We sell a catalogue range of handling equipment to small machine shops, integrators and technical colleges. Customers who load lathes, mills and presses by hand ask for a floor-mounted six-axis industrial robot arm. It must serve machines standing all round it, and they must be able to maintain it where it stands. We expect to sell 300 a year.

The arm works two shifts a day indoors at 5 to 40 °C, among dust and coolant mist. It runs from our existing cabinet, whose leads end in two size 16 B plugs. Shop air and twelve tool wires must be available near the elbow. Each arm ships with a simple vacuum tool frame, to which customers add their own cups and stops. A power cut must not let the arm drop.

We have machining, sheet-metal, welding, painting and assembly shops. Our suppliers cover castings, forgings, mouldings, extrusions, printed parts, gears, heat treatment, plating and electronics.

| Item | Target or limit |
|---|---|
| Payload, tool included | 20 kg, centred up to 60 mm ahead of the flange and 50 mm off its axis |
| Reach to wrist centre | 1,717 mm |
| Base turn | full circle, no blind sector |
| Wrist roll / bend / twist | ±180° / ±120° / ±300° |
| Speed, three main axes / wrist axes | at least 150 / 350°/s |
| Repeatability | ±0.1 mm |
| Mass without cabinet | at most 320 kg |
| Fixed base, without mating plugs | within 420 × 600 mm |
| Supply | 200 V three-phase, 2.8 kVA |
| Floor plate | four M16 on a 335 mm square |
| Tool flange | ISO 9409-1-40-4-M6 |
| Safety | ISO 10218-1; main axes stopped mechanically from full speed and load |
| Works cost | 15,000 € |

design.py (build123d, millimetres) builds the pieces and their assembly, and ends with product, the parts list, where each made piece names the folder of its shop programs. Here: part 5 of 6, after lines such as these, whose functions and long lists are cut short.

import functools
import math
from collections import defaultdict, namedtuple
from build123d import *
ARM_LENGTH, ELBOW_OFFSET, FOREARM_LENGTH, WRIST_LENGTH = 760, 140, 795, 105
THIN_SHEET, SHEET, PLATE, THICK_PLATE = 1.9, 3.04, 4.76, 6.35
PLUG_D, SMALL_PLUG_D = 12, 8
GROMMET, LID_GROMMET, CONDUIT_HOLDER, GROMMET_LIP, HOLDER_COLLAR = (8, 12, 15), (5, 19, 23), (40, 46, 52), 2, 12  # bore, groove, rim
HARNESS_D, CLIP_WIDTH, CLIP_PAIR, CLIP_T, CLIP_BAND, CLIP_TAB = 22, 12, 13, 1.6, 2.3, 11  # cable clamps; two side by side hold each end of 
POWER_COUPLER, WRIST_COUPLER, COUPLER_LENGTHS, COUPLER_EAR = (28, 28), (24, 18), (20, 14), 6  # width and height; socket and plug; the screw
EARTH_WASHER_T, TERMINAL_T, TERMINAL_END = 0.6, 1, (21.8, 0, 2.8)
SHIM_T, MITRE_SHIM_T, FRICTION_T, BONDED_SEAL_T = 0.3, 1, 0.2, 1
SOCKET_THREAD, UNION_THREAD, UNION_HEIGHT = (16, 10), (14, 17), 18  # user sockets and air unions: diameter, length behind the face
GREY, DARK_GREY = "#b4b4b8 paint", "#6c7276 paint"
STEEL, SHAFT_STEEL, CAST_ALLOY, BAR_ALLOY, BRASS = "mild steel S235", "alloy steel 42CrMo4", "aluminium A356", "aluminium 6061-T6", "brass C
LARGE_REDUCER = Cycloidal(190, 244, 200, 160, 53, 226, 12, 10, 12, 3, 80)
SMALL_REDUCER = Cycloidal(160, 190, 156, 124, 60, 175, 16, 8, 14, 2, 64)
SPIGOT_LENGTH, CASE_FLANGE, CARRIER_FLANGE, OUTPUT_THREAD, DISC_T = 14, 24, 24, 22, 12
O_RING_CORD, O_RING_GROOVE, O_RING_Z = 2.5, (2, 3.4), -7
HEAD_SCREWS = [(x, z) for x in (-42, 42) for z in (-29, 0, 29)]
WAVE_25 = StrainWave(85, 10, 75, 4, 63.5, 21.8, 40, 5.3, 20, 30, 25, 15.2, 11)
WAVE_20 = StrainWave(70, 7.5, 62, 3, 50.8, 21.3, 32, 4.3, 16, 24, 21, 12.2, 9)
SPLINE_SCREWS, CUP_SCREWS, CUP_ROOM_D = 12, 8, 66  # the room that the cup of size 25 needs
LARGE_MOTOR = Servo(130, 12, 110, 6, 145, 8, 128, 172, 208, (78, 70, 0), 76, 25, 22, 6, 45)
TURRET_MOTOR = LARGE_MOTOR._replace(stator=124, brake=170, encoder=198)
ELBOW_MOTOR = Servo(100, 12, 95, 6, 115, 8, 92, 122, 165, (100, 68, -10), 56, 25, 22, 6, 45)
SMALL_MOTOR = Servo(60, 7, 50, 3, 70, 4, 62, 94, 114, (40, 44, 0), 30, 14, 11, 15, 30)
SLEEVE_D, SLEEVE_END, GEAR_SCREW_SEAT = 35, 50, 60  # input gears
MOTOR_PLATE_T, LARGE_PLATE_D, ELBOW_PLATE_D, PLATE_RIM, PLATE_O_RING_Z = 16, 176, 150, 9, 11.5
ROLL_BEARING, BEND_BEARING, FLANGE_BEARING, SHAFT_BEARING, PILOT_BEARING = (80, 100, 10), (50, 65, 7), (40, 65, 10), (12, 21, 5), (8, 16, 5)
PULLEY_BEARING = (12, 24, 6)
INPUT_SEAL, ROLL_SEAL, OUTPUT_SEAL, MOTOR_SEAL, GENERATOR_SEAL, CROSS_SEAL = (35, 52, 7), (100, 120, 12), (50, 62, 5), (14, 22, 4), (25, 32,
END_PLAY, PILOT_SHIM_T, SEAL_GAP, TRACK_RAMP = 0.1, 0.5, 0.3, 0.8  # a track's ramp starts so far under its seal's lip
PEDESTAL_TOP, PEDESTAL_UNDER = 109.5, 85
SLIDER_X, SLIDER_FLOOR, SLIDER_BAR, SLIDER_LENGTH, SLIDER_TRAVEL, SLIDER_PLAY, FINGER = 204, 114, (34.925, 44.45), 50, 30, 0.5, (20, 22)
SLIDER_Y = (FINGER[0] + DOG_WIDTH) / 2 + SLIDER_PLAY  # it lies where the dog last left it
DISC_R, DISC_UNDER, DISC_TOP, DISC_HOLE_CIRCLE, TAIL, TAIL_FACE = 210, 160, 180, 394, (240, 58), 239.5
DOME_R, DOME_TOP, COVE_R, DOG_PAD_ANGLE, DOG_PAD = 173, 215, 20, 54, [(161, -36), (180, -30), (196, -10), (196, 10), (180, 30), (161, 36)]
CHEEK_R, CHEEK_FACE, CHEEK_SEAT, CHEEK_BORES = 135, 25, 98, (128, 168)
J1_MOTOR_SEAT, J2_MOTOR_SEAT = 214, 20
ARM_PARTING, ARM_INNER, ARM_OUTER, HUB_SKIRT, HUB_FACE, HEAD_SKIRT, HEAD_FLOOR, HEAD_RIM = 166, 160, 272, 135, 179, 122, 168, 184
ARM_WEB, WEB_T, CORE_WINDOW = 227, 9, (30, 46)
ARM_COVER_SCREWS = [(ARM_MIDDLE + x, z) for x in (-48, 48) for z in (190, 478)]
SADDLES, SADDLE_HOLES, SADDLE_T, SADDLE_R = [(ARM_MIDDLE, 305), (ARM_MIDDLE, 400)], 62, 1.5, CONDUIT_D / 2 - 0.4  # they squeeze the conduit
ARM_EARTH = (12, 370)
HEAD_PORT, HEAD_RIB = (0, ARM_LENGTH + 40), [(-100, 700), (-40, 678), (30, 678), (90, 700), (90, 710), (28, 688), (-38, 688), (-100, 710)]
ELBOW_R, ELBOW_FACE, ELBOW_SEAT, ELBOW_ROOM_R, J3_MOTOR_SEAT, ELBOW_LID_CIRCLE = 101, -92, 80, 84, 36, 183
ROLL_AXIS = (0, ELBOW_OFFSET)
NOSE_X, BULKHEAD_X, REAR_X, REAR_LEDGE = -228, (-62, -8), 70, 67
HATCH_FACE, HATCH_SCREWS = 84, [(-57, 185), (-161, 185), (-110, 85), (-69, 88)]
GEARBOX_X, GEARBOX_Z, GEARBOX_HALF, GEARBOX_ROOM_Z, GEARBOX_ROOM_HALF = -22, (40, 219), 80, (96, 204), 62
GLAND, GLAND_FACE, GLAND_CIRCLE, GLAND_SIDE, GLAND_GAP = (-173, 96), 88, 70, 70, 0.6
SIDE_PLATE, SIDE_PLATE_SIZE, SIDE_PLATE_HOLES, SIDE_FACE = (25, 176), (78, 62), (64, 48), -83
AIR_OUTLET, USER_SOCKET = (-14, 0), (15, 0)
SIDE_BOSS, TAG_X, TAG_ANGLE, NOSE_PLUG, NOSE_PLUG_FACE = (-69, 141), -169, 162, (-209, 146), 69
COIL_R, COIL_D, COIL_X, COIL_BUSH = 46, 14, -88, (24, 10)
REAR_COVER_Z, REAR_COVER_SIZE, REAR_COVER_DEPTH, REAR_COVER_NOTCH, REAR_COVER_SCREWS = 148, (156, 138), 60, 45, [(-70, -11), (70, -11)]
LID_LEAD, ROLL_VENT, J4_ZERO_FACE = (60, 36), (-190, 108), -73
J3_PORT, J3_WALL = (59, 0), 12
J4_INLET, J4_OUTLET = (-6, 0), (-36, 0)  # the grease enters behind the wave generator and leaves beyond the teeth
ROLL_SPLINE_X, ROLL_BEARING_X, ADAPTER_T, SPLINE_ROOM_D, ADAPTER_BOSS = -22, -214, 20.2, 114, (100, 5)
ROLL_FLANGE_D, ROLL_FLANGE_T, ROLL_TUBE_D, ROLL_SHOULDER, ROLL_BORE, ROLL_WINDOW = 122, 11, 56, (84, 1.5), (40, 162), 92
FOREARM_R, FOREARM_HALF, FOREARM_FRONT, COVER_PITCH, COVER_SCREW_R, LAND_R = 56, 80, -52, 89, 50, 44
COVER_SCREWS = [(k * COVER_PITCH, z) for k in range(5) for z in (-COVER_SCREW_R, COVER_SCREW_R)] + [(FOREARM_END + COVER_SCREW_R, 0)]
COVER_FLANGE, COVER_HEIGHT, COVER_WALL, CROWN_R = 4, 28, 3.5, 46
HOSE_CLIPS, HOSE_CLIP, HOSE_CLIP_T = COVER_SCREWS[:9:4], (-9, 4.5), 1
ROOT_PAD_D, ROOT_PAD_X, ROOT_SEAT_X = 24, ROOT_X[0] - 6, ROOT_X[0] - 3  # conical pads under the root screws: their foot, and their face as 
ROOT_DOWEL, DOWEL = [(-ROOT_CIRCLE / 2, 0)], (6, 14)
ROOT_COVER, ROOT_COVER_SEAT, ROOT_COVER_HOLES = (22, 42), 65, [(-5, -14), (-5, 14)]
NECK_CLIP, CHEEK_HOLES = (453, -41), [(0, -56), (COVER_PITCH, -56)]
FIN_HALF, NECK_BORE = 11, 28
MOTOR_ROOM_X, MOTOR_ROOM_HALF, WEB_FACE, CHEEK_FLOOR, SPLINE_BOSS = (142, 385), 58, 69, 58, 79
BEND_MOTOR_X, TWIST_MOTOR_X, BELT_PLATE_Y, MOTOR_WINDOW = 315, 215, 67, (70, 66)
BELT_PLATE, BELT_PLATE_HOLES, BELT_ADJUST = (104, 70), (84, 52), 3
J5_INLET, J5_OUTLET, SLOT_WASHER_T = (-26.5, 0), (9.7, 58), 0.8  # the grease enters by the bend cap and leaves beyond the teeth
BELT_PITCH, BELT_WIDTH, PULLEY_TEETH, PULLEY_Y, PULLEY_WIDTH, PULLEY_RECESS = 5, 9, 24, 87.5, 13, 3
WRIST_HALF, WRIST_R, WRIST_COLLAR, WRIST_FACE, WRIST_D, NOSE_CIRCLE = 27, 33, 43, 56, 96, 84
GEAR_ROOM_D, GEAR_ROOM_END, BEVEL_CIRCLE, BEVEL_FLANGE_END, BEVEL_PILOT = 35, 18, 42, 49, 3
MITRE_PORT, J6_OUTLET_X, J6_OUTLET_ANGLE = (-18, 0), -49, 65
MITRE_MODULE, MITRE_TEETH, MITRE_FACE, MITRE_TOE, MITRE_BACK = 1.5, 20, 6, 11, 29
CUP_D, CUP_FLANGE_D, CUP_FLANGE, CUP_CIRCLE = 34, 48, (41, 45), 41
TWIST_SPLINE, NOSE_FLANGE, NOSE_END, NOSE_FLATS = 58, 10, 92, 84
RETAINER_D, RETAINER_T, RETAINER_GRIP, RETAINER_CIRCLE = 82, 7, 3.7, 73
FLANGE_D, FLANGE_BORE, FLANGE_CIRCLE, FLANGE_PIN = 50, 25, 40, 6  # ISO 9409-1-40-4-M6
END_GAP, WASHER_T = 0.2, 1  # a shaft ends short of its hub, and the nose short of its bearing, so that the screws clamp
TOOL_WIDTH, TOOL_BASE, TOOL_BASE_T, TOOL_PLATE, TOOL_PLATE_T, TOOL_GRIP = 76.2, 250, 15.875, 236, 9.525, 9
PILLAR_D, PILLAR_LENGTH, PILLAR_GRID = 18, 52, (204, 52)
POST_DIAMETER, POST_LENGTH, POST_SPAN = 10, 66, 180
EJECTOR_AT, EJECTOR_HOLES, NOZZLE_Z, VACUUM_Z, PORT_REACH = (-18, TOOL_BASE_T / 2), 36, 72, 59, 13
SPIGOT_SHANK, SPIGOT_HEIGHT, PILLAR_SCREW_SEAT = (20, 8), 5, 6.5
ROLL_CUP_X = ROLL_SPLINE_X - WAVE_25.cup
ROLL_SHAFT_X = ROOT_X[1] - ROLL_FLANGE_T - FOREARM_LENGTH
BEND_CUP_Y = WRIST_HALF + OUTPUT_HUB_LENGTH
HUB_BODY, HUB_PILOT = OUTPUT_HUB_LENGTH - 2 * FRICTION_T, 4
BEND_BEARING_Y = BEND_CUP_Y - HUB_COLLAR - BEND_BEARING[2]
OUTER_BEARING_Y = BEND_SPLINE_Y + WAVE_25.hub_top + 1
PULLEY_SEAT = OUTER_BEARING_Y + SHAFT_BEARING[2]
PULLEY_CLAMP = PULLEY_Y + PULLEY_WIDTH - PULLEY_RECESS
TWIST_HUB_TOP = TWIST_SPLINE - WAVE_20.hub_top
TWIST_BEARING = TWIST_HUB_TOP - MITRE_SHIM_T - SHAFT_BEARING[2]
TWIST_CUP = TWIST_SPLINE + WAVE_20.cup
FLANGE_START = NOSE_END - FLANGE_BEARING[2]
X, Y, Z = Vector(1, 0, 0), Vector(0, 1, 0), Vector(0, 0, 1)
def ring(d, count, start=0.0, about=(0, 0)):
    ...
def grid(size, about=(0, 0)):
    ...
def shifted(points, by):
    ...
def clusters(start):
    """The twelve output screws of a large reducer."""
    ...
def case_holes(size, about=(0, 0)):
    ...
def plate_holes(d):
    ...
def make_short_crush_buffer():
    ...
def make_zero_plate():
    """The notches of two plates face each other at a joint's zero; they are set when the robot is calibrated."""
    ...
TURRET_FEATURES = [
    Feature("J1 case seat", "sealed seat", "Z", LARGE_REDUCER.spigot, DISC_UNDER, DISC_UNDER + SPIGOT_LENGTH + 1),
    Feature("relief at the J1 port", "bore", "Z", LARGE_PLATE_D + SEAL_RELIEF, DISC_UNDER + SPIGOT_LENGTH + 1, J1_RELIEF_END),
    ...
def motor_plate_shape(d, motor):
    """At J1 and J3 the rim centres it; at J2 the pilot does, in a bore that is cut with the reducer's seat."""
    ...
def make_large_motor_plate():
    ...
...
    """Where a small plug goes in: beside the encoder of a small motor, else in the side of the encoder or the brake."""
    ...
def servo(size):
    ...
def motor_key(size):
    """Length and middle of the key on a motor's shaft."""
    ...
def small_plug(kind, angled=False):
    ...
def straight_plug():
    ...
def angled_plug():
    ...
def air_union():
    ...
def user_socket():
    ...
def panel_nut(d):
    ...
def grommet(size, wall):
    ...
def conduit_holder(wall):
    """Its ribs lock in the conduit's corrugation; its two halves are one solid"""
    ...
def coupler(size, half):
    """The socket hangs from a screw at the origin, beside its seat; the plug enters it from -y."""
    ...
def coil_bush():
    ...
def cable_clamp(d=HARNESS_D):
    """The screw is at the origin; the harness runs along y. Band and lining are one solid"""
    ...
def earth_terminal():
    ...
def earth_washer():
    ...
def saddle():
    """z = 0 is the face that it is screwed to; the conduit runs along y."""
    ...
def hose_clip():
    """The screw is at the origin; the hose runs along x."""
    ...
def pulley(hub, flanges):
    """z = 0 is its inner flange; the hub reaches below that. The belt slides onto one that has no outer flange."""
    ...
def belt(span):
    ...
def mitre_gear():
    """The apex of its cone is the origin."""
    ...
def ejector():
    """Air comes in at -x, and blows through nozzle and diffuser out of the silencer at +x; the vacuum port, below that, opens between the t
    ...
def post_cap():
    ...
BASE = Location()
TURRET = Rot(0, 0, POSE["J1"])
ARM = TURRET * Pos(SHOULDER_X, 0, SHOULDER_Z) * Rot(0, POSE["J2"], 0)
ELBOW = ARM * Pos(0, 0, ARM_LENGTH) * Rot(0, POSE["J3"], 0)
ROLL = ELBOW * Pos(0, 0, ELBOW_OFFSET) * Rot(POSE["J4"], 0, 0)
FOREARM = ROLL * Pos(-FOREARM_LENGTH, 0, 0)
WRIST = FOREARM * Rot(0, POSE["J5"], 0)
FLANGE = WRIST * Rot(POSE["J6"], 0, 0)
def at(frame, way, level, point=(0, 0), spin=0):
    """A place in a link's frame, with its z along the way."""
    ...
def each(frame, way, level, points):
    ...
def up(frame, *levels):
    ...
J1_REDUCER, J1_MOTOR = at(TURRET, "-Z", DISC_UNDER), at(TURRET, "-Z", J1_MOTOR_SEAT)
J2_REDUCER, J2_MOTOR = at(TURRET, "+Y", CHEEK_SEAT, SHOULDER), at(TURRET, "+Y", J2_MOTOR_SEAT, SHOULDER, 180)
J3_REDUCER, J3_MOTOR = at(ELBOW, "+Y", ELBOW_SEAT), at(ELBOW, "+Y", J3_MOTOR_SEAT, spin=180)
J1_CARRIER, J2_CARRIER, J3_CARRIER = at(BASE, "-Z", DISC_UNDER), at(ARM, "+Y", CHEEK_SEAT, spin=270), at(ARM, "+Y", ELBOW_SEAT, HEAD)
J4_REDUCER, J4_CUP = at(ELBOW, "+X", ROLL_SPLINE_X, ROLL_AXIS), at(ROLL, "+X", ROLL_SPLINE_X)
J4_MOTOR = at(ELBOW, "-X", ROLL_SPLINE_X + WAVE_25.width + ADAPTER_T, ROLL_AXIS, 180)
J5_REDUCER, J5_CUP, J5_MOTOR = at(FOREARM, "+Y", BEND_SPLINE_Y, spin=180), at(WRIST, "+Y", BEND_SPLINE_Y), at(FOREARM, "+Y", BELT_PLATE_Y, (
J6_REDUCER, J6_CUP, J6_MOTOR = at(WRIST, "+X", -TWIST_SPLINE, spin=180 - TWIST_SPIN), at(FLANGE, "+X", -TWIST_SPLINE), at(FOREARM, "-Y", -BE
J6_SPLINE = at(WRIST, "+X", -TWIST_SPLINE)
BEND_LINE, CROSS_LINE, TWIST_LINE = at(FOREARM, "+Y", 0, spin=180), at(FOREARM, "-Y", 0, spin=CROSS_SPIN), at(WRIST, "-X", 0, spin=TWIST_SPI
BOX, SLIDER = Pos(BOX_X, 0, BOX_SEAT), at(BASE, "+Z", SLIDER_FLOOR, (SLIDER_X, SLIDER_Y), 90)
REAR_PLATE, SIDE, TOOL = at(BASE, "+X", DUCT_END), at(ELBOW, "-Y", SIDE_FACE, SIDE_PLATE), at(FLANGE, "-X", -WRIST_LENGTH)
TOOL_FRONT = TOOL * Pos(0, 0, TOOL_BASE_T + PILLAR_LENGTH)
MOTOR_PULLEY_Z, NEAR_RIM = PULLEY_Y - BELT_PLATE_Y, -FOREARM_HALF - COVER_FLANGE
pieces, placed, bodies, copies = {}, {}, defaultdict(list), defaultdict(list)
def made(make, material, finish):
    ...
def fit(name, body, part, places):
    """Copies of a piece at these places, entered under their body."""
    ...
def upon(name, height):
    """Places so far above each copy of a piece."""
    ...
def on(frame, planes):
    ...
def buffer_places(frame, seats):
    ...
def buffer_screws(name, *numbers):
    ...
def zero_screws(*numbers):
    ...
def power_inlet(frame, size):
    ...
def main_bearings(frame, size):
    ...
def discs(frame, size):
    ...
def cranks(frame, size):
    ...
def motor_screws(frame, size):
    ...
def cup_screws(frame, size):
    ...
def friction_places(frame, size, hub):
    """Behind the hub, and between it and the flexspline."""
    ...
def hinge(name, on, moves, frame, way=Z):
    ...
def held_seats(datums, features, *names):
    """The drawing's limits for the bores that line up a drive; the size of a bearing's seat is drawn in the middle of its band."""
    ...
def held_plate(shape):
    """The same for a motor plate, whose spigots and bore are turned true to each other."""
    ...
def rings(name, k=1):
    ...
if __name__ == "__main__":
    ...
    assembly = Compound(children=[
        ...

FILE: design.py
        *fit("J1 bonded washer", "turret", bonded_seal(), each(J1_MOTOR, "+Z", MOTOR_PLATE_T, plate_holes(LARGE_PLATE_D))),  # J1 bonded washer
        *fit("J1 plate screw", "turret", cap_screw(6, 25, "zinc steel"), upon("J1 bonded washer", BONDED_SEAL_T)),  # J1 plate screw
        *fit("J1 input seal", "turret", lip_seal(INPUT_SEAL), up(J1_MOTOR, MOTOR_PLATE_T - 2 - INPUT_SEAL[2])),  # J1 input seal
        *fit("J1 input gear", "J1 rotor", input_gear(LARGE_REDUCER, J1_MOTOR_SEAT - DISC_UNDER), J1_MOTOR),  # J1 input gear
        *fit("J1 gear screw seal", "J1 rotor", bonded_seal(), up(J1_MOTOR, GEAR_SCREW_SEAT)),  # J1 gear screw seal
        *fit("J1 gear screw, thread lock", "J1 rotor", cap_screw(6, 30), upon("J1 gear screw seal", BONDED_SEAL_T)),  # J1 gear screw, thread lock
        *fit("J1 motor stator", "turret", servo(TURRET_MOTOR)["stator"], J1_MOTOR),  # J1 motor stator
        *fit("J1 motor rotor", "J1 rotor", servo(TURRET_MOTOR)["rotor"], J1_MOTOR),  # J1 motor rotor
        *fit("J1 brake", "turret", servo(TURRET_MOTOR)["brake"], J1_MOTOR),  # J1 brake
        *fit("J1 encoder", "turret", servo(TURRET_MOTOR)["encoder"], J1_MOTOR),  # J1 encoder
        *fit("J1 motor key", "J1 rotor", parallel_key(TURRET_MOTOR.shaft, motor_key(TURRET_MOTOR)[0]), up(J1_MOTOR, motor_key(TURRET_MOTOR)[1])),  # J1 motor key
        *fit("J1 motor screw", "turret", cap_screw(8, 20, "zinc steel"), motor_screws(J1_MOTOR, TURRET_MOTOR)),  # J1 motor screw
        *fit("J1 power plug", "turret", straight_plug(), power_inlet(J1_MOTOR, TURRET_MOTOR)),  # J1 power plug
        *fit("J1 signal plug", "turret", small_plug("signal"), J1_MOTOR * small_socket(TURRET_MOTOR, "signal")),  # J1 signal plug
        *fit("J2 reducer case", "turret", cycloidal(LARGE_REDUCER)["case"], J2_REDUCER),  # J2 reducer case
        *fit("J2 main bearing", "turret", cycloidal(LARGE_REDUCER)["bearing"], main_bearings(J2_REDUCER, LARGE_REDUCER)),  # J2 main bearing
        *fit("J2 reducer carrier", "lower arm", cycloidal(LARGE_REDUCER)["carrier"], J2_CARRIER),  # J2 reducer carrier
        *fit("J2 cycloid disc", "lower arm", cycloidal(LARGE_REDUCER)["disc"], discs(J2_CARRIER, LARGE_REDUCER)),  # J2 cycloid disc
        *fit("J2 eccentric shaft", "lower arm", cycloidal(LARGE_REDUCER)["crank"], cranks(J2_CARRIER, LARGE_REDUCER)),  # J2 eccentric shaft
        *fit("J2 O-ring", "turret", o_ring(LARGE_REDUCER.spigot), up(J2_REDUCER, O_RING_Z)),  # J2 O-ring
        *fit("J2 case screw", "turret", cap_screw(LARGE_REDUCER.screw, 40, GREY), each(J2_REDUCER, "+Z", CASE_FLANGE, case_holes(LARGE_REDUCER))),  # J2 case screw
        *fit("Large motor plate", "turret", made(make_large_motor_plate, SHAFT_STEEL, GREY), J2_MOTOR),  # Large motor plate
        *fit("J2 plate O-ring", "turret", o_ring(LARGE_PLATE_D), up(J2_MOTOR, PLATE_O_RING_Z)),  # J2 plate O-ring
        *fit("J2 bonded washer", "turret", bonded_seal(), each(J2_MOTOR, "-Z", 0, plate_holes(LARGE_PLATE_D))),  # J2 bonded washer
        *fit("J2 plate screw", "turret", cap_screw(6, 25, "zinc steel"), upon("J2 bonded washer", BONDED_SEAL_T)),  # J2 plate screw
        *fit("J2 input seal", "turret", lip_seal(INPUT_SEAL), up(J2_MOTOR, MOTOR_PLATE_T - 2 - INPUT_SEAL[2])),  # J2 input seal
        *fit("J2 input gear", "J2 rotor", input_gear(LARGE_REDUCER, CHEEK_SEAT - J2_MOTOR_SEAT), J2_MOTOR),  # J2 input gear
        *fit("J2 gear screw seal", "J2 rotor", bonded_seal(), up(J2_MOTOR, GEAR_SCREW_SEAT)),  # J2 gear screw seal
        *fit("J2 gear screw, thread lock", "J2 rotor", cap_screw(6, 30), upon("J2 gear screw seal", BONDED_SEAL_T)),  # J2 gear screw, thread lock
        *fit("J2 motor stator", "turret", servo(LARGE_MOTOR)["stator"], J2_MOTOR),  # J2 motor stator
        *fit("J2 motor rotor", "J2 rotor", servo(LARGE_MOTOR)["rotor"], J2_MOTOR),  # J2 motor rotor
        *fit("J2 brake", "turret", servo(LARGE_MOTOR)["brake"], J2_MOTOR),  # J2 brake
        *fit("J2 encoder", "turret", servo(LARGE_MOTOR)["encoder"], J2_MOTOR),  # J2 encoder
        *fit("J2 motor key", "J2 rotor", parallel_key(LARGE_MOTOR.shaft, motor_key(LARGE_MOTOR)[0]), up(J2_MOTOR, motor_key(LARGE_MOTOR)[1])),  # J2 motor key
        *fit("J2 motor screw", "turret", cap_screw(8, 20, "zinc steel"), motor_screws(J2_MOTOR, LARGE_MOTOR)),  # J2 motor screw
        *fit("J2 power plug", "turret", angled_plug(), power_inlet(J2_MOTOR, LARGE_MOTOR)),  # J2 power plug
        *fit("J2 signal plug", "turret", small_plug("signal"), J2_MOTOR * small_socket(LARGE_MOTOR, "signal")),  # J2 signal plug
        *fit("J1 output screw", "base", cap_screw(12, 40), each(BASE, "-Z", PEDESTAL_UNDER, clusters(180))),  # J1 output screw
        *fit("J2 output screw", "lower arm", cap_screw(12, 45, GREY), each(ARM, "+Y", HUB_FACE - 2, clusters(270))),  # J2 output screw
        *fit("Lower arm", "lower arm", made(make_lower_arm, "ductile iron", GREY), ARM),  # Lower arm
        *fit("Arm grease plug", "lower arm", grease_plug(), [at(ARM, "+Y", HUB_FACE + 1), at(ARM, "+Y", HEAD_FLOOR + 1, HEAD_PORT)]),  # Arm grease plug
        *fit("Zero plate", "lower arm", made(make_zero_plate, BRASS, "brass"), on(ARM, [ARM_ZERO, HEAD_ZERO])),  # Zero plate
        *fit("Zero plate screw", "lower arm", button_screw(3, 6), zero_screws(4, 5)),  # Zero plate screw
        *fit("Conduit saddle", "lower arm", saddle(), each(ARM, "+Y", ARM_WEB, SADDLES)),  # Conduit saddle
        *fit("Saddle screw", "lower arm", cap_screw(5, 8, "zinc steel"), each(ARM, "+Y", ARM_WEB + SADDLE_T, SADDLE_SCREWS)),  # Saddle screw
        *fit("Arm earth washer", "lower arm", earth_washer(), at(ARM, "+Y", ARM_WEB, ARM_EARTH, 270)),  # Arm earth washer
        *fit("Arm earth terminal", "lower arm", earth_terminal(), upon("Arm earth washer", EARTH_WASHER_T)),  # Arm earth terminal
        *fit("Arm earth screw", "lower arm", cap_screw(5, 8, "zinc steel"), upon("Arm earth terminal", TERMINAL_T)),  # Arm earth screw
        *fit("Harness cover", "lower arm", made(make_harness_cover, STEEL, GREY), at(ARM, "-Y", ARM_OUTER + THIN_SHEET)),  # Harness cover
        *fit("Harness cover screw", "lower arm", button_screw(6, 12), each(ARM, "+Y", ARM_OUTER + THIN_SHEET, ARM_COVER_SCREWS)),  # Harness cover screw
        *fit("J3 output screw", "lower arm", cap_screw(14, 45, GREY), each(ARM, "+Y", HEAD_FLOOR - 2, shifted(HEAD_SCREWS, HEAD))),  # J3 output screw
        *fit("Elbow housing", "elbow", made(make_elbow_housing, CAST_ALLOY, GREY), ELBOW),  # Elbow housing
        *fit("J3 reducer case", "elbow", cycloidal(SMALL_REDUCER)["case"], J3_REDUCER),  # J3 reducer case
        *fit("J3 main bearing", "elbow", cycloidal(SMALL_REDUCER)["bearing"], main_bearings(J3_REDUCER, SMALL_REDUCER)),  # J3 main bearing
        *fit("J3 reducer carrier", "lower arm", cycloidal(SMALL_REDUCER)["carrier"], J3_CARRIER),  # J3 reducer carrier
        *fit("J3 cycloid disc", "lower arm", cycloidal(SMALL_REDUCER)["disc"], discs(J3_CARRIER, SMALL_REDUCER)),  # J3 cycloid disc
        *fit("J3 eccentric shaft", "lower arm", cycloidal(SMALL_REDUCER)["crank"], cranks(J3_CARRIER, SMALL_REDUCER)),  # J3 eccentric shaft
        *fit("J3 O-ring", "elbow", o_ring(SMALL_REDUCER.spigot), up(J3_REDUCER, O_RING_Z)),  # J3 O-ring
        *fit("J3 case screw", "elbow", cap_screw(SMALL_REDUCER.screw, 40, GREY), each(J3_REDUCER, "+Z", CASE_FLANGE, case_holes(SMALL_REDUCER))),  # J3 case screw
        *fit("Elbow motor plate", "elbow", made(make_elbow_motor_plate, SHAFT_STEEL, GREY), J3_MOTOR),  # Elbow motor plate
        *fit("J3 plate O-ring", "elbow", o_ring(ELBOW_PLATE_D), up(J3_MOTOR, PLATE_O_RING_Z)),  # J3 plate O-ring
        *fit("J3 bonded washer", "elbow", bonded_seal(), each(J3_MOTOR, "+Z", MOTOR_PLATE_T, plate_holes(ELBOW_PLATE_D))),  # J3 bonded washer
        *fit("J3 plate screw", "elbow", cap_screw(6, 25, "zinc steel"), upon("J3 bonded washer", BONDED_SEAL_T)),  # J3 plate screw
        *fit("J3 input seal", "elbow", lip_seal(INPUT_SEAL), up(J3_MOTOR, MOTOR_PLATE_T - 2 - INPUT_SEAL[2])),  # J3 input seal
        *fit("J3 input gear", "J3 rotor", input_gear(SMALL_REDUCER, ELBOW_SEAT - J3_MOTOR_SEAT), J3_MOTOR),  # J3 input gear
        *fit("J3 gear screw seal", "J3 rotor", bonded_seal(), up(J3_MOTOR, GEAR_SCREW_SEAT)),  # J3 gear screw seal
        *fit("J3 gear screw, thread lock", "J3 rotor", cap_screw(6, 30), upon("J3 gear screw seal", BONDED_SEAL_T)),  # J3 gear screw, thread lock
        *fit("J3 motor stator", "elbow", servo(ELBOW_MOTOR)["stator"], J3_MOTOR),  # J3 motor stator
        *fit("J3 motor rotor", "J3 rotor", servo(ELBOW_MOTOR)["rotor"], J3_MOTOR),  # J3 motor rotor
        *fit("J3 brake", "elbow", servo(ELBOW_MOTOR)["brake"], J3_MOTOR),  # J3 brake
        *fit("J3 encoder", "elbow", servo(ELBOW_MOTOR)["encoder"], J3_MOTOR),  # J3 encoder
        *fit("J3 motor key", "J3 rotor", parallel_key(ELBOW_MOTOR.shaft, motor_key(ELBOW_MOTOR)[0]), up(J3_MOTOR, motor_key(ELBOW_MOTOR)[1])),  # J3 motor key
        *fit("J3 motor screw", "elbow", cap_screw(8, 20, "zinc steel"), motor_screws(J3_MOTOR, ELBOW_MOTOR)),  # J3 motor screw
        *fit("J3 power plug", "elbow", small_plug("power"), J3_MOTOR * small_socket(ELBOW_MOTOR, "power")),  # J3 power plug
        *fit("J3 signal plug", "elbow", small_plug("signal"), J3_MOTOR * small_socket(ELBOW_MOTOR, "signal")),  # J3 signal plug
        *fit("Elbow grease plug", "elbow", grease_plug(), at(ELBOW, "+X", ELBOW_R - 1, J3_PORT)),  # Elbow grease plug
        *fit("Elbow lid", "elbow", made(make_elbow_lid, STEEL, GREY), at(ELBOW, "-Y", ELBOW_FACE)),  # Elbow lid
        *fit("Elbow grommet", "elbow", grommet(LID_GROMMET, SHEET), at(ELBOW, "-Y", ELBOW_FACE + GROMMET_LIP, LID_LEAD)),  # Elbow grommet
        *fit("Elbow lid screw", "elbow", button_screw(5, 12), each(ELBOW, "-Y", ELBOW_FACE - SHEET, ring(ELBOW_LID_CIRCLE, 6))),  # Elbow lid screw
        *fit("Side plate", "elbow", made(make_side_plate, STEEL, GREY), SIDE),  # Side plate
        *fit("Side plate screw", "elbow", button_screw(5, 12), each(SIDE, "+Z", SHEET, grid(SIDE_PLATE_HOLES))),  # Side plate screw
        *fit("Air outlet", "elbow", air_union(), at(SIDE, "+Z", SHEET, AIR_OUTLET)),  # Air outlet
        *fit("Air outlet nut", "elbow", panel_nut(UNION_THREAD[0]), at(SIDE, "-Z", 0, AIR_OUTLET)),  # Air outlet nut
        *fit("User socket", "elbow", user_socket(), at(SIDE, "+Z", SHEET, USER_SOCKET)),  # User socket
        *fit("User socket nut", "elbow", panel_nut(SOCKET_THREAD[0]), at(SIDE, "-Z", 0, USER_SOCKET)),  # User socket nut
        *fit("Gland plate", "elbow", made(make_gland_plate, STEEL, GREY), [at(ELBOW, "+Y", GLAND_FACE, GLAND, spin) for spin in (135, -45)]),  # Gland plate
        *fit("Elbow conduit clamp", "elbow", conduit_holder(THICK_PLATE), at(ELBOW, "-Y", GLAND_FACE + THICK_PLATE + GROMMET_LIP, GLAND)),  # Elbow conduit clamp
        *fit("Gland screw", "elbow", cap_screw(5, 16, GREY), each(ELBOW, "+Y", GLAND_FACE + THICK_PLATE, GLAND_SCREWS)),  # Gland screw
        *fit("Rear cover", "elbow", made(make_rear_cover, CAST_ALLOY, GREY), at(ELBOW, "+X", REAR_X, (0, REAR_COVER_Z))),  # Rear cover
        *fit("Rear cover screw", "elbow", cap_screw(5, 55, GREY), each(ELBOW, "+X", REAR_X + REAR_COVER_NOTCH, shifted(REAR_COVER_SCREWS, (0, REAR_COVER_Z)))),  # Rear cover screw
        *fit("J4 vent screw", "elbow", button_screw(6, 12), at(ELBOW, "-Y", SIDE_FACE + 1, ROLL_VENT)),  # J4 vent screw
        *fit("J4 grease plug", "elbow", grease_plug(SMALL_PLUG_D), [at(ELBOW, "+Z", GEARBOX_Z[1], J4_INLET), at(ELBOW, "+Z", ELBOW_OFFSET + J4_OUTLET_R - 1, J4_OUTLET)]),  # J4 grease plug
        *fit("Short crush buffer", "elbow", made(make_short_crush_buffer, STEEL, "zinc steel"), buffer_places(ELBOW, ELBOW_SEATS)),  # Short crush buffer
        *fit("J3 buffer screw", "elbow", button_screw(6, 12), buffer_screws("Short crush buffer", 1, 2)),  # J3 buffer screw
        *fit("Nose plug", "elbow", button_screw(8, 10), at(ELBOW, "+Y", NOSE_PLUG_FACE, NOSE_PLUG)),  # Nose plug
        *fit("Nose blanking screw", "elbow", button_screw(5, 8), on(ELBOW, CONE_SCREWS)),  # Nose blanking screw
        *fit("Pad blanking screw", "elbow", cap_screw(5, 8, "zinc steel"), each(ELBOW, "-Y", SIDE_FACE - 1, BRACKET_SCREWS)),  # Pad blanking screw
        *fit("Zero plate", "elbow", made(make_zero_plate, BRASS, "brass"), on(ELBOW, ELBOW_ZEROS)),  # Zero plate
        *fit("Zero plate screw", "elbow", button_screw(3, 6), zero_screws(6, 7)),  # Zero plate screw
        *fit("Coil clamp", "elbow", cable_clamp(COIL_D), each(ELBOW, "-Y", COIL_CLIP_SEAT + CLIP_T, COIL_CLIP_SCREWS)),  # Coil clamp
        *fit("Coil clamp screw", "elbow", cap_screw(5, 10, "zinc steel"), each(ELBOW, "+Y", COIL_CLIP_SEAT + CLIP_T, COIL_CLIP_SCREWS)),  # Coil clamp screw
        *fit("Wrist harness socket", "elbow", coupler(WRIST_COUPLER, "socket"), at(ELBOW, "+Y", COIL_CLIP_SEAT, WRIST_COUPLER_SCREW, 180)),  # Wrist harness socket
        *fit("Wrist harness plug", "elbow", coupler(WRIST_COUPLER, "plug"), upon("Wrist harness socket", 0)),  # Wrist harness plug
        *fit("Wrist socket screw", "elbow", cap_screw(5, 10, "zinc steel"), upon("Wrist harness socket", CLIP_T)),  # Wrist socket screw
        *fit("Coil hatch", "elbow", made(make_coil_hatch, STEEL, GREY), at(ELBOW, "-Y", HATCH_FACE + THIN_SHEET)),  # Coil hatch
        *fit("Hatch screw", "elbow", button_screw(4, 10), each(ELBOW, "+Y", HATCH_FACE + THIN_SHEET, HATCH_SCREWS)),  # Hatch screw
        *fit("J4 output seal", "elbow", lip_seal(OUTPUT_SEAL), at(ELBOW, "+X", REAR_SEAL_X, ROLL_AXIS)),  # J4 output seal
        *fit("J4 seal", "elbow", lip_seal(ROLL_SEAL), at(ELBOW, "+X", ROLL_SEAL_SEAT - ROLL_SEAL[2], ROLL_AXIS)),  # J4 seal
        *fit("J4 front bearing outer ring", "elbow", bearing_ring(ROLL_BEARING, "outer"), at(ROLL, "+X", ROLL_BEARING_X)),  # J4 front bearing outer ring
        *fit("J4 front bearing inner ring", "forearm", bearing_ring(ROLL_BEARING, "inner"), at(ROLL, "+X", ROLL_BEARING_X)),  # J4 front bearing inner ring
        *fit("J4 rear bearing outer ring", "elbow", bearing_ring(BEND_BEARING, "outer"), at(ROLL, "+X", REAR_BEARING_X)),  # J4 rear bearing outer ring
        *fit("J4 rear bearing inner ring", "forearm", bearing_ring(BEND_BEARING, "inner"), at(ROLL, "+X", REAR_BEARING_X)),  # J4 rear bearing inner ring
        *fit("Roll shaft", "forearm", made(make_roll_shaft, "ductile iron", "blackened steel"), at(ROLL, "+X", ROLL_SHAFT_X)),  # Roll shaft
        *fit("Coil bush", "forearm", coil_bush(), at(ROLL, "-Y", COIL_BUSH[1] - ROLL_TUBE_D / 2, (ROLL_SHAFT_X + ROLL_WINDOW, 0))),  # Coil bush
        *fit("Root dowel", "forearm", dowel(), each(ROLL, "+X", ROLL_SHAFT_X - DOWEL[1] / 2, ROOT_DOWEL)),  # Root dowel
        *fit("Output hub", "forearm", made(make_output_hub, SHAFT_STEEL, "blackened steel"), at(ROLL, "+X", ROLL_CUP_X - FRICTION_T - HUB_BODY - HUB_PILOT)),  # Output hub
        *fit("J4 bearing shim", "forearm", shim(BEND_BEARING[0], 56), upon("J4 rear bearing inner ring", BEND_BEARING[2])),  # J4 bearing shim
        *fit("J4 friction shim", "forearm", friction_disc(WAVE_25, WAVE_25.boss), friction_places(J4_CUP, WAVE_25, HUB_BODY)),  # J4 friction shim
        *fit("J4 flexspline", "forearm", strain_wave(WAVE_25)["cup"], J4_CUP),  # J4 flexspline
        *fit("Large clamp ring", "forearm", made(make_large_clamp_ring, SHAFT_STEEL, "blackened steel"), up(J4_CUP, WAVE_25.boss_t - WAVE_25.cup)),  # Large clamp ring
        *fit("J4 flexspline screw", "forearm", cap_screw(4, 35), cup_screws(J4_CUP, WAVE_25)),  # J4 flexspline screw
        *fit("J4 circular spline", "elbow", strain_wave(WAVE_25)["spline"], J4_REDUCER * Rot(0, 0, 15)),  # J4 circular spline
        *fit("J4 wave generator", "J4 rotor", strain_wave(WAVE_25)["generator"], J4_REDUCER),  # J4 wave generator
        *fit("Motor adapter", "elbow", made(make_motor_adapter, BAR_ALLOY, "aluminium"), up(J4_REDUCER, WAVE_25.width)),  # Motor adapter
        *fit("J4 input seal", "elbow", lip_seal(MOTOR_SEAL), at(J4_REDUCER, "-Z", WAVE_25.width + ADAPTER_T - MOTOR_ADAPTER.bore[-1][1])),  # J4 input seal
        *fit("J4 spline screw", "elbow", cap_screw(4, 30), each(J4_REDUCER, "+Z", WAVE_25.width + ADAPTER_GRIP, ROLL_SPLINE_SCREWS)),  # J4 spline screw
        *fit("J4 motor stator", "elbow", servo(SMALL_MOTOR)["stator"], J4_MOTOR),  # J4 motor stator
        *fit("J4 motor rotor", "J4 rotor", servo(SMALL_MOTOR)["rotor"], J4_MOTOR),  # J4 motor rotor
        *fit("J4 brake", "elbow", servo(SMALL_MOTOR)["brake"], J4_MOTOR),  # J4 brake
        *fit("J4 encoder", "elbow", servo(SMALL_MOTOR)["encoder"], J4_MOTOR),  # J4 encoder
        *fit("J4 motor key", "J4 rotor", parallel_key(SMALL_MOTOR.shaft, motor_key(SMALL_MOTOR)[0]), up(J4_MOTOR, motor_key(SMALL_MOTOR)[1])),  # J4 motor key
        *fit("J4 motor screw", "elbow", cap_screw(4, 16), motor_screws(J4_MOTOR, SMALL_MOTOR)),  # J4 motor screw
        *fit("J4 power plug", "elbow", small_plug("power", angled=True), J4_MOTOR * small_socket(SMALL_MOTOR, "power")),  # J4 power plug
        *fit("J4 signal plug", "elbow", small_plug("signal", angled=True), J4_MOTOR * small_socket(SMALL_MOTOR, "signal")),  # J4 signal plug
        *fit("J4 motor end washer", "J4 rotor", end_washer(4), at(J4_REDUCER, "-Z", 0)),  # J4 motor end washer
        *fit("J4 motor end screw, thread lock", "J4 rotor", cap_screw(4, 8), at(J4_REDUCER, "-Z", -WASHER_T)),  # J4 motor end screw, thread lock
        *fit("Forearm", "forearm", made(make_forearm, CAST_ALLOY, GREY), FOREARM),  # Forearm
        *fit("J5 grease plug", "forearm", grease_plug(SMALL_PLUG_D), at(FOREARM, "-Z", -FOREARM_R, J5_OUTLET)),  # J5 grease plug
        *fit("J5 inlet plug", "forearm", grease_plug(SMALL_PLUG_D), at(BEND_LINE, "+Z", CAP_TOP, J5_INLET)),  # J5 inlet plug
        *fit("J5 output seal", "forearm", lip_seal(OUTPUT_SEAL), [at(line, "+Z", BEND_BEARING_Y - SEAL_GAP - OUTPUT_SEAL[2]) for line in (BEND_LINE, CROSS_LINE)]),  # J5 output seal
        *fit("Forearm root screw", "forearm", cap_screw(8, 25, GREY), each(FOREARM, "-X", ROOT_SEAT_X, ROOT_SCREWS)),  # Forearm root screw
        *fit("Root cover", "forearm", made(make_root_cover, STEEL, GREY), at(FOREARM, "+Y", ROOT_COVER_SEAT, ROOT_COVER_AT, 180)),  # Root cover
        *fit("Root cover screw", "forearm", button_screw(4, 10), each(placed["Root cover-1"], "+Z", SHEET, ROOT_COVER_HOLES)),  # Root cover screw
        *fit("Neck hose clip", "forearm", hose_clip(), at(FOREARM, "-Y", -FIN_HALF, NECK_CLIP)),  # Neck hose clip
        *fit("Neck clip screw", "forearm", cap_screw(4, 12, "zinc steel"), upon("Neck hose clip", HOSE_CLIP_T)),  # Neck clip screw
        *fit("Forearm cover", "forearm", made(make_forearm_cover, CAST_ALLOY, GREY), [at(FOREARM, "+Y", FOREARM_HALF, spin=180), at(FOREARM, "-Y", -FOREARM_HALF)]),  # Forearm cover
        *fit("Far cover screw", "forearm", cap_screw(4, 12, "zinc steel"), each(FOREARM, "+Y", FOREARM_HALF + COVER_FLANGE, COVER_SCREWS)),  # Far cover screw
        *fit("Hose clip", "forearm", hose_clip(), each(FOREARM, "-Y", NEAR_RIM, HOSE_CLIPS)),  # Hose clip
        *fit("Near cover screw", "forearm", cap_screw(4, 12, "zinc steel"), [at(FOREARM, "-Y", NEAR_RIM - HOSE_CLIP_T * (p in HOSE_CLIPS), p) for p in COVER_SCREWS]),  # Near cover screw
        *fit("J5 motor stator", "forearm", servo(SMALL_MOTOR)["stator"], J5_MOTOR),  # J5 motor stator
        *fit("J5 motor rotor", "J5 rotor", servo(SMALL_MOTOR)["rotor"], J5_MOTOR),  # J5 motor rotor
        *fit("J5 brake", "forearm", servo(SMALL_MOTOR)["brake"], J5_MOTOR),  # J5 brake
        *fit("J5 encoder", "forearm", servo(SMALL_MOTOR)["encoder"], J5_MOTOR),  # J5 encoder
        *fit("J5 motor key", "J5 rotor", parallel_key(SMALL_MOTOR.shaft, motor_key(SMALL_MOTOR)[0]), up(J5_MOTOR, motor_key(SMALL_MOTOR)[1])),  # J5 motor key
        *fit("J5 motor screw", "forearm", cap_screw(4, 12, "zinc steel"), motor_screws(J5_MOTOR, SMALL_MOTOR)),  # J5 motor screw
        *fit("J5 power plug", "forearm", small_plug("power"), J5_MOTOR * small_socket(SMALL_MOTOR, "power")),  # J5 power plug
        *fit("J5 signal plug", "forearm", small_plug("signal"), J5_MOTOR * small_socket(SMALL_MOTOR, "signal")),  # J5 signal plug
        *fit("Slotted motor plate", "forearm", made(make_slotted_motor_plate, STEEL, "zinc steel"), J5_MOTOR),  # Slotted motor plate
        *fit("J5 plate washer", "forearm", bought(tube(4.3, 9, SLOT_WASHER_T), "ISO7089 M4"), each(J5_MOTOR, "+Z", PLATE, grid(BELT_PLATE_HOLES))),  # J5 plate washer
        *fit("J5 plate screw", "forearm", cap_screw(4, 12, "zinc steel"), upon("J5 plate washer", SLOT_WASHER_T)),  # J5 plate screw
        *fit("J5 motor pulley", "J5 rotor", pulley(MOTOR_PULLEY_Z - SMALL_MOTOR.shoulder, 2), up(J5_MOTOR, MOTOR_PULLEY_Z)),  # J5 motor pulley
        *fit("J5 motor end washer", "J5 rotor", end_washer(4), up(J5_MOTOR, PULLEY_CLAMP - BELT_PLATE_Y)),  # J5 motor end washer
        *fit("J5 motor end screw, thread lock", "J5 rotor", button_screw(4, 8), up(J5_MOTOR, PULLEY_CLAMP - BELT_PLATE_Y + WASHER_T)),  # J5 motor end screw, thread lock
        *fit("J5 belt", "forearm", belt(BEND_MOTOR_X), up(BEND_LINE, PULLEY_Y + PULLEY_WIDTH / 2)),  # J5 belt

        *fit("J5 driven pulley", "J5 input", pulley(PULLEY_Y - PULLEY_SEAT, 1), up(BEND_LINE, PULLEY_Y)),  # J5 driven pulley
        *fit("J5 pulley key", "J5 input", parallel_key(11, KEY_LENGTH), up(BEND_LINE, PULLEY_KEY)),  # J5 pulley key
        *fit("J5 pulley washer", "J5 input", end_washer(4), up(BEND_LINE, PULLEY_CLAMP)),  # J5 pulley washer
        *fit("J5 pulley screw, thread lock", "J5 input", button_screw(4, 8), up(BEND_LINE, PULLEY_CLAMP + WASHER_T)),  # J5 pulley screw, thread lock
        *fit("J6 motor stator", "forearm", servo(SMALL_MOTOR)["stator"], J6_MOTOR),  # J6 motor stator
        *fit("J6 motor rotor", "J6 rotor", servo(SMALL_MOTOR)["rotor"], J6_MOTOR),  # J6 motor rotor
        *fit("J6 brake", "forearm", servo(SMALL_MOTOR)["brake"], J6_MOTOR),  # J6 brake
        *fit("J6 encoder", "forearm", servo(SMALL_MOTOR)["encoder"], J6_MOTOR),  # J6 encoder
        *fit("J6 motor key", "J6 rotor", parallel_key(SMALL_MOTOR.shaft, motor_key(SMALL_MOTOR)[0]), up(J6_MOTOR, motor_key(SMALL_MOTOR)[1])),  # J6 motor key
        *fit("J6 motor screw", "forearm", cap_screw(4, 12, "zinc steel"), motor_screws(J6_MOTOR, SMALL_MOTOR)),  # J6 motor screw
        *fit("J6 power plug", "forearm", small_plug("power"), J6_MOTOR * small_socket(SMALL_MOTOR, "power")),  # J6 power plug
        *fit("J6 signal plug", "forearm", small_plug("signal"), J6_MOTOR * small_socket(SMALL_MOTOR, "signal")),  # J6 signal plug
        *fit("Slotted motor plate", "forearm", made(make_slotted_motor_plate, STEEL, "zinc steel"), J6_MOTOR),  # Slotted motor plate
        *fit("J6 plate washer", "forearm", bought(tube(4.3, 9, SLOT_WASHER_T), "ISO7089 M4"), each(J6_MOTOR, "+Z", PLATE, grid(BELT_PLATE_HOLES))),  # J6 plate washer
        *fit("J6 plate screw", "forearm", cap_screw(4, 12, "zinc steel"), upon("J6 plate washer", SLOT_WASHER_T)),  # J6 plate screw
        *fit("J6 motor pulley", "J6 rotor", pulley(MOTOR_PULLEY_Z - SMALL_MOTOR.shoulder, 2), up(J6_MOTOR, MOTOR_PULLEY_Z)),  # J6 motor pulley
        *fit("J6 motor end washer", "J6 rotor", end_washer(4), up(J6_MOTOR, PULLEY_CLAMP - BELT_PLATE_Y)),  # J6 motor end washer
        *fit("J6 motor end screw, thread lock", "J6 rotor", button_screw(4, 8), up(J6_MOTOR, PULLEY_CLAMP - BELT_PLATE_Y + WASHER_T)),  # J6 motor end screw, thread lock
        *fit("J6 belt", "forearm", belt(TWIST_MOTOR_X), up(at(FOREARM, "-Y", 0), PULLEY_Y + PULLEY_WIDTH / 2)),  # J6 belt
        *fit("J6 driven pulley", "J6 cross shaft", pulley(PULLEY_Y - PULLEY_SEAT, 1), up(CROSS_LINE, PULLEY_Y)),  # J6 driven pulley
        *fit("J6 pulley key", "J6 cross shaft", parallel_key(11, KEY_LENGTH), up(CROSS_LINE, PULLEY_KEY)),  # J6 pulley key
        *fit("J6 pulley washer", "J6 cross shaft", end_washer(4), up(CROSS_LINE, PULLEY_CLAMP)),  # J6 pulley washer
        *fit("J6 pulley screw, thread lock", "J6 cross shaft", button_screw(4, 8), up(CROSS_LINE, PULLEY_CLAMP + WASHER_T)),  # J6 pulley screw, thread lock
        *fit("J5 bearing outer ring", "forearm", bearing_ring(BEND_BEARING, "outer"), up(BEND_LINE, BEND_BEARING_Y) + up(CROSS_LINE, BEND_BEARING_Y)),  # J5 bearing outer ring
        *fit("J5 bearing inner ring", "wrist", bearing_ring(BEND_BEARING, "inner"), up(BEND_LINE, BEND_BEARING_Y) + up(CROSS_LINE, BEND_BEARING_Y)),  # J5 bearing inner ring
        *fit("Output hub", "wrist", made(make_output_hub, SHAFT_STEEL, "blackened steel"), at(WRIST, "+Y", WRIST_HALF + FRICTION_T - HUB_PILOT)),  # Output hub
        *fit("J5 bearing shim", "wrist", shim(BEND_BEARING[0], 56), upon("J5 bearing inner ring", BEND_BEARING[2])),  # J5 bearing shim
        *fit("J5 friction shim", "wrist", friction_disc(WAVE_25, WAVE_25.boss), friction_places(J5_CUP, WAVE_25, HUB_BODY)),  # J5 friction shim
        *fit("J5 flexspline", "wrist", strain_wave(WAVE_25)["cup"], J5_CUP),  # J5 flexspline
        *fit("Large clamp ring", "wrist", made(make_large_clamp_ring, SHAFT_STEEL, "blackened steel"), up(J5_CUP, WAVE_25.boss_t - WAVE_25.cup)),  # Large clamp ring
        *fit("J5 flexspline screw", "wrist", cap_screw(4, 35), cup_screws(J5_CUP, WAVE_25)),  # J5 flexspline screw
        *fit("J5 circular spline", "forearm", strain_wave(WAVE_25)["spline"], J5_REDUCER),  # J5 circular spline
        *fit("J5 wave generator", "J5 input", strain_wave(WAVE_25)["generator"], J5_REDUCER),  # J5 wave generator
        *fit("Bend shaft", "J5 input", made(make_bend_shaft, SHAFT_STEEL, "blackened steel"), up(BEND_LINE, BEND_CUP_Y)),  # Bend shaft
        *fit("J5 generator circlip", "J5 input", circlip(), up(J5_REDUCER, -CIRCLIP_T)),  # J5 generator circlip
        *fit("J5 generator key", "J5 input", parallel_key(11, KEY_LENGTH), up(BEND_LINE, BEND_KEY)),  # J5 generator key
        *fit("Pilot bearing shim", "wrist", shim(13, 15.8, PILOT_SHIM_T), up(BEND_LINE, BEND_CUP_Y - PILOT_SHIM_T)),  # Pilot bearing shim
        *fit("Pilot bearing outer ring", "wrist", bearing_ring(PILOT_BEARING, "outer"), up(BEND_LINE, BEND_CUP_Y)),  # Pilot bearing outer ring
        *fit("Pilot bearing inner ring", "J5 input", bearing_ring(PILOT_BEARING, "inner"), up(BEND_LINE, BEND_CUP_Y)),  # Pilot bearing inner ring
        *fit("Cap bearing outer ring", "forearm", bearing_ring(SHAFT_BEARING, "outer", dry=True), up(BEND_LINE, OUTER_BEARING_Y)),  # Cap bearing outer ring
        *fit("Cap bearing inner ring", "J5 input", bearing_ring(SHAFT_BEARING, "inner", dry=True), up(BEND_LINE, OUTER_BEARING_Y)),  # Cap bearing inner ring
        *fit("Bend cap", "forearm", made(make_bend_cap, BAR_ALLOY, "aluminium"), up(BEND_LINE, CAP_Y)),  # Bend cap
        *fit("J5 input seal", "forearm", lip_seal(GENERATOR_SEAL), at(BEND_LINE, "-Z", OUTER_BEARING_Y)),  # J5 input seal
        *fit("J5 spline screw", "forearm", cap_screw(4, 25), each(BEND_LINE, "+Z", CAP_Y + CAP_T, ring(WAVE_25.circle, SPLINE_SCREWS))),  # J5 spline screw
        *fit("Wrist body", "wrist", made(make_wrist_body, CAST_ALLOY, GREY), WRIST),  # Wrist body
        *fit("Mitre grease plug", "wrist", grease_plug(SMALL_PLUG_D), [at(WRIST, "+Z", WRIST_R - 0.5, MITRE_PORT), at(WRIST, "-Z", 0.5 - WRIST_R, MITRE_PORT)]),  # Mitre grease plug
        *fit("Bevel housing", "wrist", made(make_bevel_housing, SHAFT_STEEL, "blackened steel"), at(WRIST, "-Y", -BEVEL_START)),  # Bevel housing
        *fit("Bevel housing screw", "wrist", cap_screw(4, 30), each(WRIST, "-Y", -BEVEL_FLANGE_END, BEVEL_SCREWS)),  # Bevel housing screw
        *fit("Cross bearing outer ring", "wrist", bearing_ring(SHAFT_BEARING, "outer"), up(CROSS_LINE, MITRE_BACK)),  # Cross bearing outer ring
        *fit("Cross bearing inner ring", "J6 cross shaft", bearing_ring(SHAFT_BEARING, "inner"), up(CROSS_LINE, MITRE_BACK)),  # Cross bearing inner ring
        *fit("Pulley bearing outer ring", "wrist", bearing_ring(PULLEY_BEARING, "outer"), up(CROSS_LINE, PULLEY_BEARING_Y)),  # Pulley bearing outer ring
        *fit("Pulley bearing inner ring", "J6 cross shaft", bearing_ring(PULLEY_BEARING, "inner"), up(CROSS_LINE, PULLEY_BEARING_Y)),  # Pulley bearing inner ring
        *fit("Cross shaft seal", "wrist", lip_seal(CROSS_SEAL), at(CROSS_LINE, "-Z", CROSS_SEAL_Y)),  # Cross shaft seal
        *fit("Cross shaft", "J6 cross shaft", made(make_cross_shaft, SHAFT_STEEL, "blackened steel"), up(CROSS_LINE, SHAFT_START)),  # Cross shaft
        *fit("Mitre gear", "J6 cross shaft", mitre_gear(), CROSS_LINE),  # Mitre gear
        *fit("Mitre shim", "J6 cross shaft", shim(11, SHAFT_SHOULDER_D, MITRE_SHIM_T), up(CROSS_LINE, MITRE_BACK - MITRE_SHIM_T)),  # Mitre shim
        *fit("Mitre key", "J6 cross shaft", parallel_key(11, KEY_LENGTH), up(CROSS_LINE, MITRE_KEY)),  # Mitre key
        *fit("Mitre washer", "J6 cross shaft", end_washer(4), at(CROSS_LINE, "-Z", MITRE_TOE)),  # Mitre washer
        *fit("Mitre screw, thread lock", "J6 cross shaft", cap_screw(4, 8), at(CROSS_LINE, "-Z", MITRE_TOE - WASHER_T)),  # Mitre screw, thread lock
        *fit("Twist shaft", "J6 input", made(make_twist_shaft, SHAFT_STEEL, "blackened steel"), up(TWIST_LINE, SHAFT_START)),  # Twist shaft
        *fit("Mitre gear", "J6 input", mitre_gear(), TWIST_LINE),  # Mitre gear
        *fit("Mitre shim", "J6 input", shim(11, SHAFT_SHOULDER_D, MITRE_SHIM_T), up(TWIST_LINE, MITRE_BACK - MITRE_SHIM_T)),  # Mitre shim
        *fit("Mitre key", "J6 input", parallel_key(11, KEY_LENGTH), up(TWIST_LINE, MITRE_KEY)),  # Mitre key
        *fit("Mitre washer", "J6 input", end_washer(4), at(TWIST_LINE, "-Z", MITRE_TOE)),  # Mitre washer
        *fit("Mitre screw, thread lock", "J6 input", cap_screw(4, 8), at(TWIST_LINE, "-Z", MITRE_TOE - WASHER_T)),  # Mitre screw, thread lock
        *fit("Bearing cup", "wrist", made(make_bearing_cup, SHAFT_STEEL, "blackened steel"), at(WRIST, "-X", -MITRE_BACK)),  # Bearing cup
        *fit("Bearing cup screw", "wrist", cap_screw(3, 10), each(WRIST, "-X", -CUP_FLANGE[1], ring(CUP_CIRCLE, 4, 45))),  # Bearing cup screw
        *fit("Twist bearing outer ring", "wrist", bearing_ring(SHAFT_BEARING, "outer"), up(TWIST_LINE, MITRE_BACK, TWIST_BEARING)),  # Twist bearing outer ring
        *fit("Twist bearing inner ring", "J6 input", bearing_ring(SHAFT_BEARING, "inner"), up(TWIST_LINE, MITRE_BACK, TWIST_BEARING)),  # Twist bearing inner ring
        *fit("J6 generator shim", "J6 input", shim(WAVE_20.shaft, SHAFT_SHOULDER_D, MITRE_SHIM_T), up(TWIST_LINE, TWIST_HUB_TOP - MITRE_SHIM_T)),  # J6 generator shim
        *fit("J6 generator key", "J6 input", parallel_key(WAVE_20.shaft, KEY_LENGTH), up(TWIST_LINE, TWIST_KEY)),  # J6 generator key
        *fit("J6 wave generator", "J6 input", strain_wave(WAVE_20)["generator"], J6_REDUCER),  # J6 wave generator
        *fit("J6 generator washer", "J6 input", end_washer(3), up(TWIST_LINE, TWIST_SPLINE)),  # J6 generator washer
        *fit("J6 generator screw, thread lock", "J6 input", cap_screw(3, 8), up(TWIST_LINE, TWIST_SPLINE + WASHER_T)),  # J6 generator screw, thread lock
        *fit("J6 circular spline", "wrist", strain_wave(WAVE_20)["spline"], J6_SPLINE),  # J6 circular spline
        *fit("J6 spline screw", "wrist", cap_screw(3, 16), each(J6_SPLINE, "+Z", WAVE_20.width, ring(WAVE_20.circle, SPLINE_SCREWS))),  # J6 spline screw
        *fit("J6 flexspline", "flange", strain_wave(WAVE_20)["cup"], J6_CUP),  # J6 flexspline
        *fit("Small clamp ring", "flange", made(make_small_clamp_ring, SHAFT_STEEL, "blackened steel"), up(J6_CUP, WAVE_20.boss_t - WAVE_20.cup)),  # Small clamp ring
        *fit("J6 flexspline screw", "flange", cap_screw(3, 16), cup_screws(J6_CUP, WAVE_20)),  # J6 flexspline screw
        *fit("Wrist nose", "wrist", made(make_wrist_nose, BAR_ALLOY, GREY), at(WRIST, "-X", -WRIST_FACE)),  # Wrist nose
        *fit("J6 grease screw", "wrist", hexagon_screw(6, 12), [at(WRIST, "-X", -WRIST_FACE) * NOSE_FLAT.location, WRIST * J6_OUTLET.location]),  # J6 grease screw
        *fit("Zero plate", "wrist", made(make_zero_plate, BRASS, "brass"), on(placed["Wrist nose-1"], [NOSE_ZERO])),  # Zero plate
        *fit("Zero plate screw", "wrist", button_screw(3, 6), zero_screws(8)),  # Zero plate screw
        *fit("Nose screw", "wrist", cap_screw(5, 20, "zinc steel"), each(WRIST, "-X", 1 - WRIST_FACE - NOSE_FLANGE, ring(NOSE_CIRCLE, 4))),  # Nose screw
        *fit("Crossed roller outer ring", "wrist", bearing_ring(FLANGE_BEARING, "outer"), at(WRIST, "-X", -FLANGE_START)),  # Crossed roller outer ring
        *fit("Crossed roller inner ring", "flange", bearing_ring(FLANGE_BEARING, "inner"), at(WRIST, "-X", -FLANGE_START)),  # Crossed roller inner ring
        *fit("Bearing retainer", "wrist", made(make_bearing_retainer, SHAFT_STEEL, GREY), at(WRIST, "-X", -NOSE_END)),  # Bearing retainer
        *fit("Retainer screw", "wrist", cap_screw(3, 12), each(WRIST, "-X", -NOSE_END - RETAINER_GRIP, RETAINER_SCREWS)),  # Retainer screw
        *fit("J6 seal", "wrist", lip_seal(OUTPUT_SEAL), at(WRIST, "+X", 0.5 - NOSE_END - RETAINER_T)),  # J6 seal
        *fit("Twist hub", "flange", made(make_twist_hub, SHAFT_STEEL, "blackened steel"), at(FLANGE, "-X", TWIST_PILOT[1] - TWIST_CUP - FRICTION_T)),  # Twist hub
        *fit("J6 friction shim", "flange", friction_disc(WAVE_20, TWIST_HUB_D), friction_places(J6_CUP, WAVE_20, TWIST_HUB_T)),  # J6 friction shim
        *fit("J6 bearing shim", "flange", shim(FLANGE_BEARING[0], 48), upon("Crossed roller inner ring", FLANGE_BEARING[2])),  # J6 bearing shim
        *fit("Tool flange", "flange", made(make_tool_flange, SHAFT_STEEL, "blackened steel"), at(FLANGE, "-X", -FLANGE_START)),  # Tool flange
        *fit("Tool dowel", "flange", dowel(), at(TOOL, "+Z", -DOWEL[1] / 2, FLANGE_DOWEL[0])),  # Tool dowel
        *fit("Tool base", "flange", made(make_tool_base, BAR_ALLOY, "aluminium"), TOOL),  # Tool base
        *fit("Tool spigot", "flange", made(make_tool_spigot, BAR_ALLOY, "aluminium"), up(TOOL, -SPIGOT_HEIGHT)),  # Tool spigot
        *fit("Tool screw", "flange", cap_screw(6, 16), each(TOOL, "+Z", TOOL_GRIP, ring(FLANGE_CIRCLE, 4, 45))),  # Tool screw
        *fit("Tool pillar", "flange", made(make_tool_pillar, BAR_ALLOY, "aluminium"), each(TOOL, "+Z", TOOL_BASE_T, grid(PILLAR_GRID))),  # Tool pillar
        *fit("Rear pillar screw", "flange", cap_screw(6, 20), each(TOOL, "-Z", PILLAR_SCREW_SEAT, grid(PILLAR_GRID))),  # Rear pillar screw
        *fit("Tool plate", "flange", made(make_tool_plate, BAR_ALLOY, "aluminium"), TOOL_FRONT),  # Tool plate
        *fit("Front pillar screw", "flange", button_screw(6, 20), each(TOOL_FRONT, "+Z", TOOL_PLATE_T, grid(PILLAR_GRID))),  # Front pillar screw
        *fit("Post stud, thread lock", "flange", stud(5, 20), each(TOOL_FRONT, "+Y", TOOL_WIDTH / 2 + 10, POSTS)),  # Post stud, thread lock
        *fit("Tool post", "flange", made(make_tool_post, BAR_ALLOY, "aluminium"), each(TOOL_FRONT, "+Y", TOOL_WIDTH / 2, POSTS)),  # Tool post
        *fit("Post cap", "flange", post_cap(), at(TOOL_FRONT, "+Y", TOOL_WIDTH / 2 + POST_LENGTH - 15, POSTS[1])),  # Post cap
        *fit("Ejector", "flange", ejector(), at(TOOL, "+Y", TOOL_WIDTH / 2, EJECTOR_AT)),  # Ejector
        *fit("Ejector screw", "flange", cap_screw(4, 12, "zinc steel"), each(TOOL, "+Y", TOOL_WIDTH / 2 + 4, EJECTOR_SCREWS)),  # Ejector screw
    ])

    # One ring of each bearing is pressed, and the other slides into place; the crossed roller's rings are only clamped.
    housed = [("J4 front bearing", 1, "Elbow housing-1"), ("J4 rear bearing", 1, "Elbow housing-1"), ("J5 bearing", 1, "Forearm-1"), ("J5 bearing", 2, "Forearm-1")]
    on_shafts = [("J4 front bearing", 1, "Roll shaft-1"), ("J4 rear bearing", 1, "Output hub-1"), ("J5 bearing", 1, "Output hub-2"), ("J5 bearing", 2, "Bevel housing-1"),
                 ("Pilot bearing", 1, "Bend shaft-1"), ("Cap bearing", 1, "Bend shaft-1"), ("Cross bearing", 1, "Cross shaft-1"), ("Pulley bearing", 1, "Cross shaft-1"),
                 ("Twist bearing", 1, "Twist shaft-1"), ("Twist bearing", 2, "Twist shaft-1")]
    pressed = [("J1 input seal-1", "Large motor plate-1"), ("J2 input seal-1", "Large motor plate-2"), ("J3 input seal-1", "Elbow motor plate-1"),
               ("J4 input seal-1", "Motor adapter-1"), ("J5 input seal-1", "Bend cap-1"), ("J4 seal-1", "Elbow housing-1"), ("J6 seal-1", "Bearing retainer-1"),
               ("J4 output seal-1", "Elbow housing-1"), ("J5 output seal-1", "Forearm-1"), ("J5 output seal-2", "Forearm-1"), ("Cross shaft seal-1", "Bevel housing-1"),
               ("Root dowel-1", "Roll shaft-1"), ("Coil bush-1", "Roll shaft-1"), ("Tool dowel-1", "Tool flange-1"), ("Tool spigot-1", "Tool base-1"), ("Post cap-1", "Tool post-2"),
               *[(rings(name, k)[0], seat) for name, k, seat in housed], *[(rings(name, k)[1], seat) for name, k, seat in on_shafts]]
    plugged = [*[(f"J{k} power plug-1", f"J{k} brake-1") for k in range(3, 7)], *[(f"J{k} signal plug-1", f"J{k} encoder-1" if k < 4 else f"J{k} brake-1") for k in range(1, 7)],
               *[(f"{name} harness plug-1", f"{name} harness socket-1") for name in ("Turret", "Wrist")]]

    product = {
        "name": "six-axis industrial robot arm, 20 kg payload",
        "yearly": 300,
        "pieces": pieces,
        "bodies": dict(bodies),
        # The output faces of the cycloidal reducers, the seats of the circular splines, the motor adapter and the bevel housing, the J5 wave generator's bore and the forearm covers are bedded on liquid sealant, which isn't drawn
        "joins": [[*pair, "press"] for pair in pressed + plugged] + [["Well liner-1", "Base-1", "glue"]],
        "tolerances": {
            "Turret": held_seats([[0, -DOME_R, DISC_UNDER], [LARGE_REDUCER.spigot / 2, 0, DISC_UNDER + SPIGOT_LENGTH / 2]], TURRET_FEATURES,
                                 "J1 case seat", "J1 motor plate seat", "J2 case seat", "J2 plate pilot"),
            "Elbow housing": held_seats([[0, ELBOW_SEAT, 6 - ELBOW_R], [SMALL_REDUCER.spigot / 2, ELBOW_SEAT - SPIGOT_LENGTH / 2, 0]], ELBOW_FEATURES,
                                        "J3 case seat", "J3 motor plate seat", "front bearing seat", "rear bearing seat", "circular spline seat"),
            "Forearm": held_seats([[COVER_PITCH / 2, FOREARM_HALF, COVER_SCREW_R], [WAVE_25.d / 2, SPLINE_BOSS - 5, 0]], FOREARM_FEATURES, "J5 bearing seat", "circular spline seat"),
            "Large motor plate": held_plate(motor_plate_shape(LARGE_PLATE_D, LARGE_MOTOR)),
            "Elbow motor plate": held_plate(motor_plate_shape(ELBOW_PLATE_D, ELBOW_MOTOR)),
        },
        "joints": [
            hinge("J1", "base", "turret", TURRET * Pos(0, 0, DISC_UNDER)), hinge("J2", "turret", "lower arm", ARM * Pos(0, CHEEK_SEAT, 0), Y),
            hinge("J3", "lower arm", "elbow", ELBOW * Pos(0, ELBOW_SEAT, 0), Y), hinge("J4", "elbow", "forearm", ROLL * Pos(ROLL_BEARING_X, 0, 0), X),
            hinge("J5", "forearm", "wrist", WRIST, Y), hinge("J6", "wrist", "flange", WRIST * Pos(-FLANGE_START, 0, 0), X),
            hinge("J1 rotor", "turret", "J1 rotor", J1_MOTOR), hinge("J2 rotor", "turret", "J2 rotor", J2_MOTOR), hinge("J3 rotor", "elbow", "J3 rotor", J3_MOTOR),
            hinge("J4 rotor", "elbow", "J4 rotor", J4_REDUCER), hinge("J5 input", "forearm", "J5 input", J5_REDUCER), hinge("J5 rotor", "forearm", "J5 rotor", J5_MOTOR),
            hinge("J6 input", "wrist", "J6 input", J6_REDUCER), hinge("J6 cross shaft", "wrist", "J6 cross shaft", CROSS_LINE), hinge("J6 rotor", "forearm", "J6 rotor", J6_MOTOR),
            {"name": "stop slider", "type": "slide", "on": "base", "moves": "stop slider", "at": list(SLIDER.position), "axis": list(-Y), "range": [SLIDER_Y - SLIDER_TRAVEL, SLIDER_Y + SLIDER_TRAVEL]},
        ],
        "stops": [{"joint": "stop slider", "at": SLIDER_Y - side * SLIDER_TRAVEL, "between": [f"Long crush buffer-{k}", "Base-1"]} for k, side in ((1, -1), (2, 1))],
        "followers": [{"joint": "stop slider", "between": ["Stop slider-1", "Turret-1"], "pushed": True}],
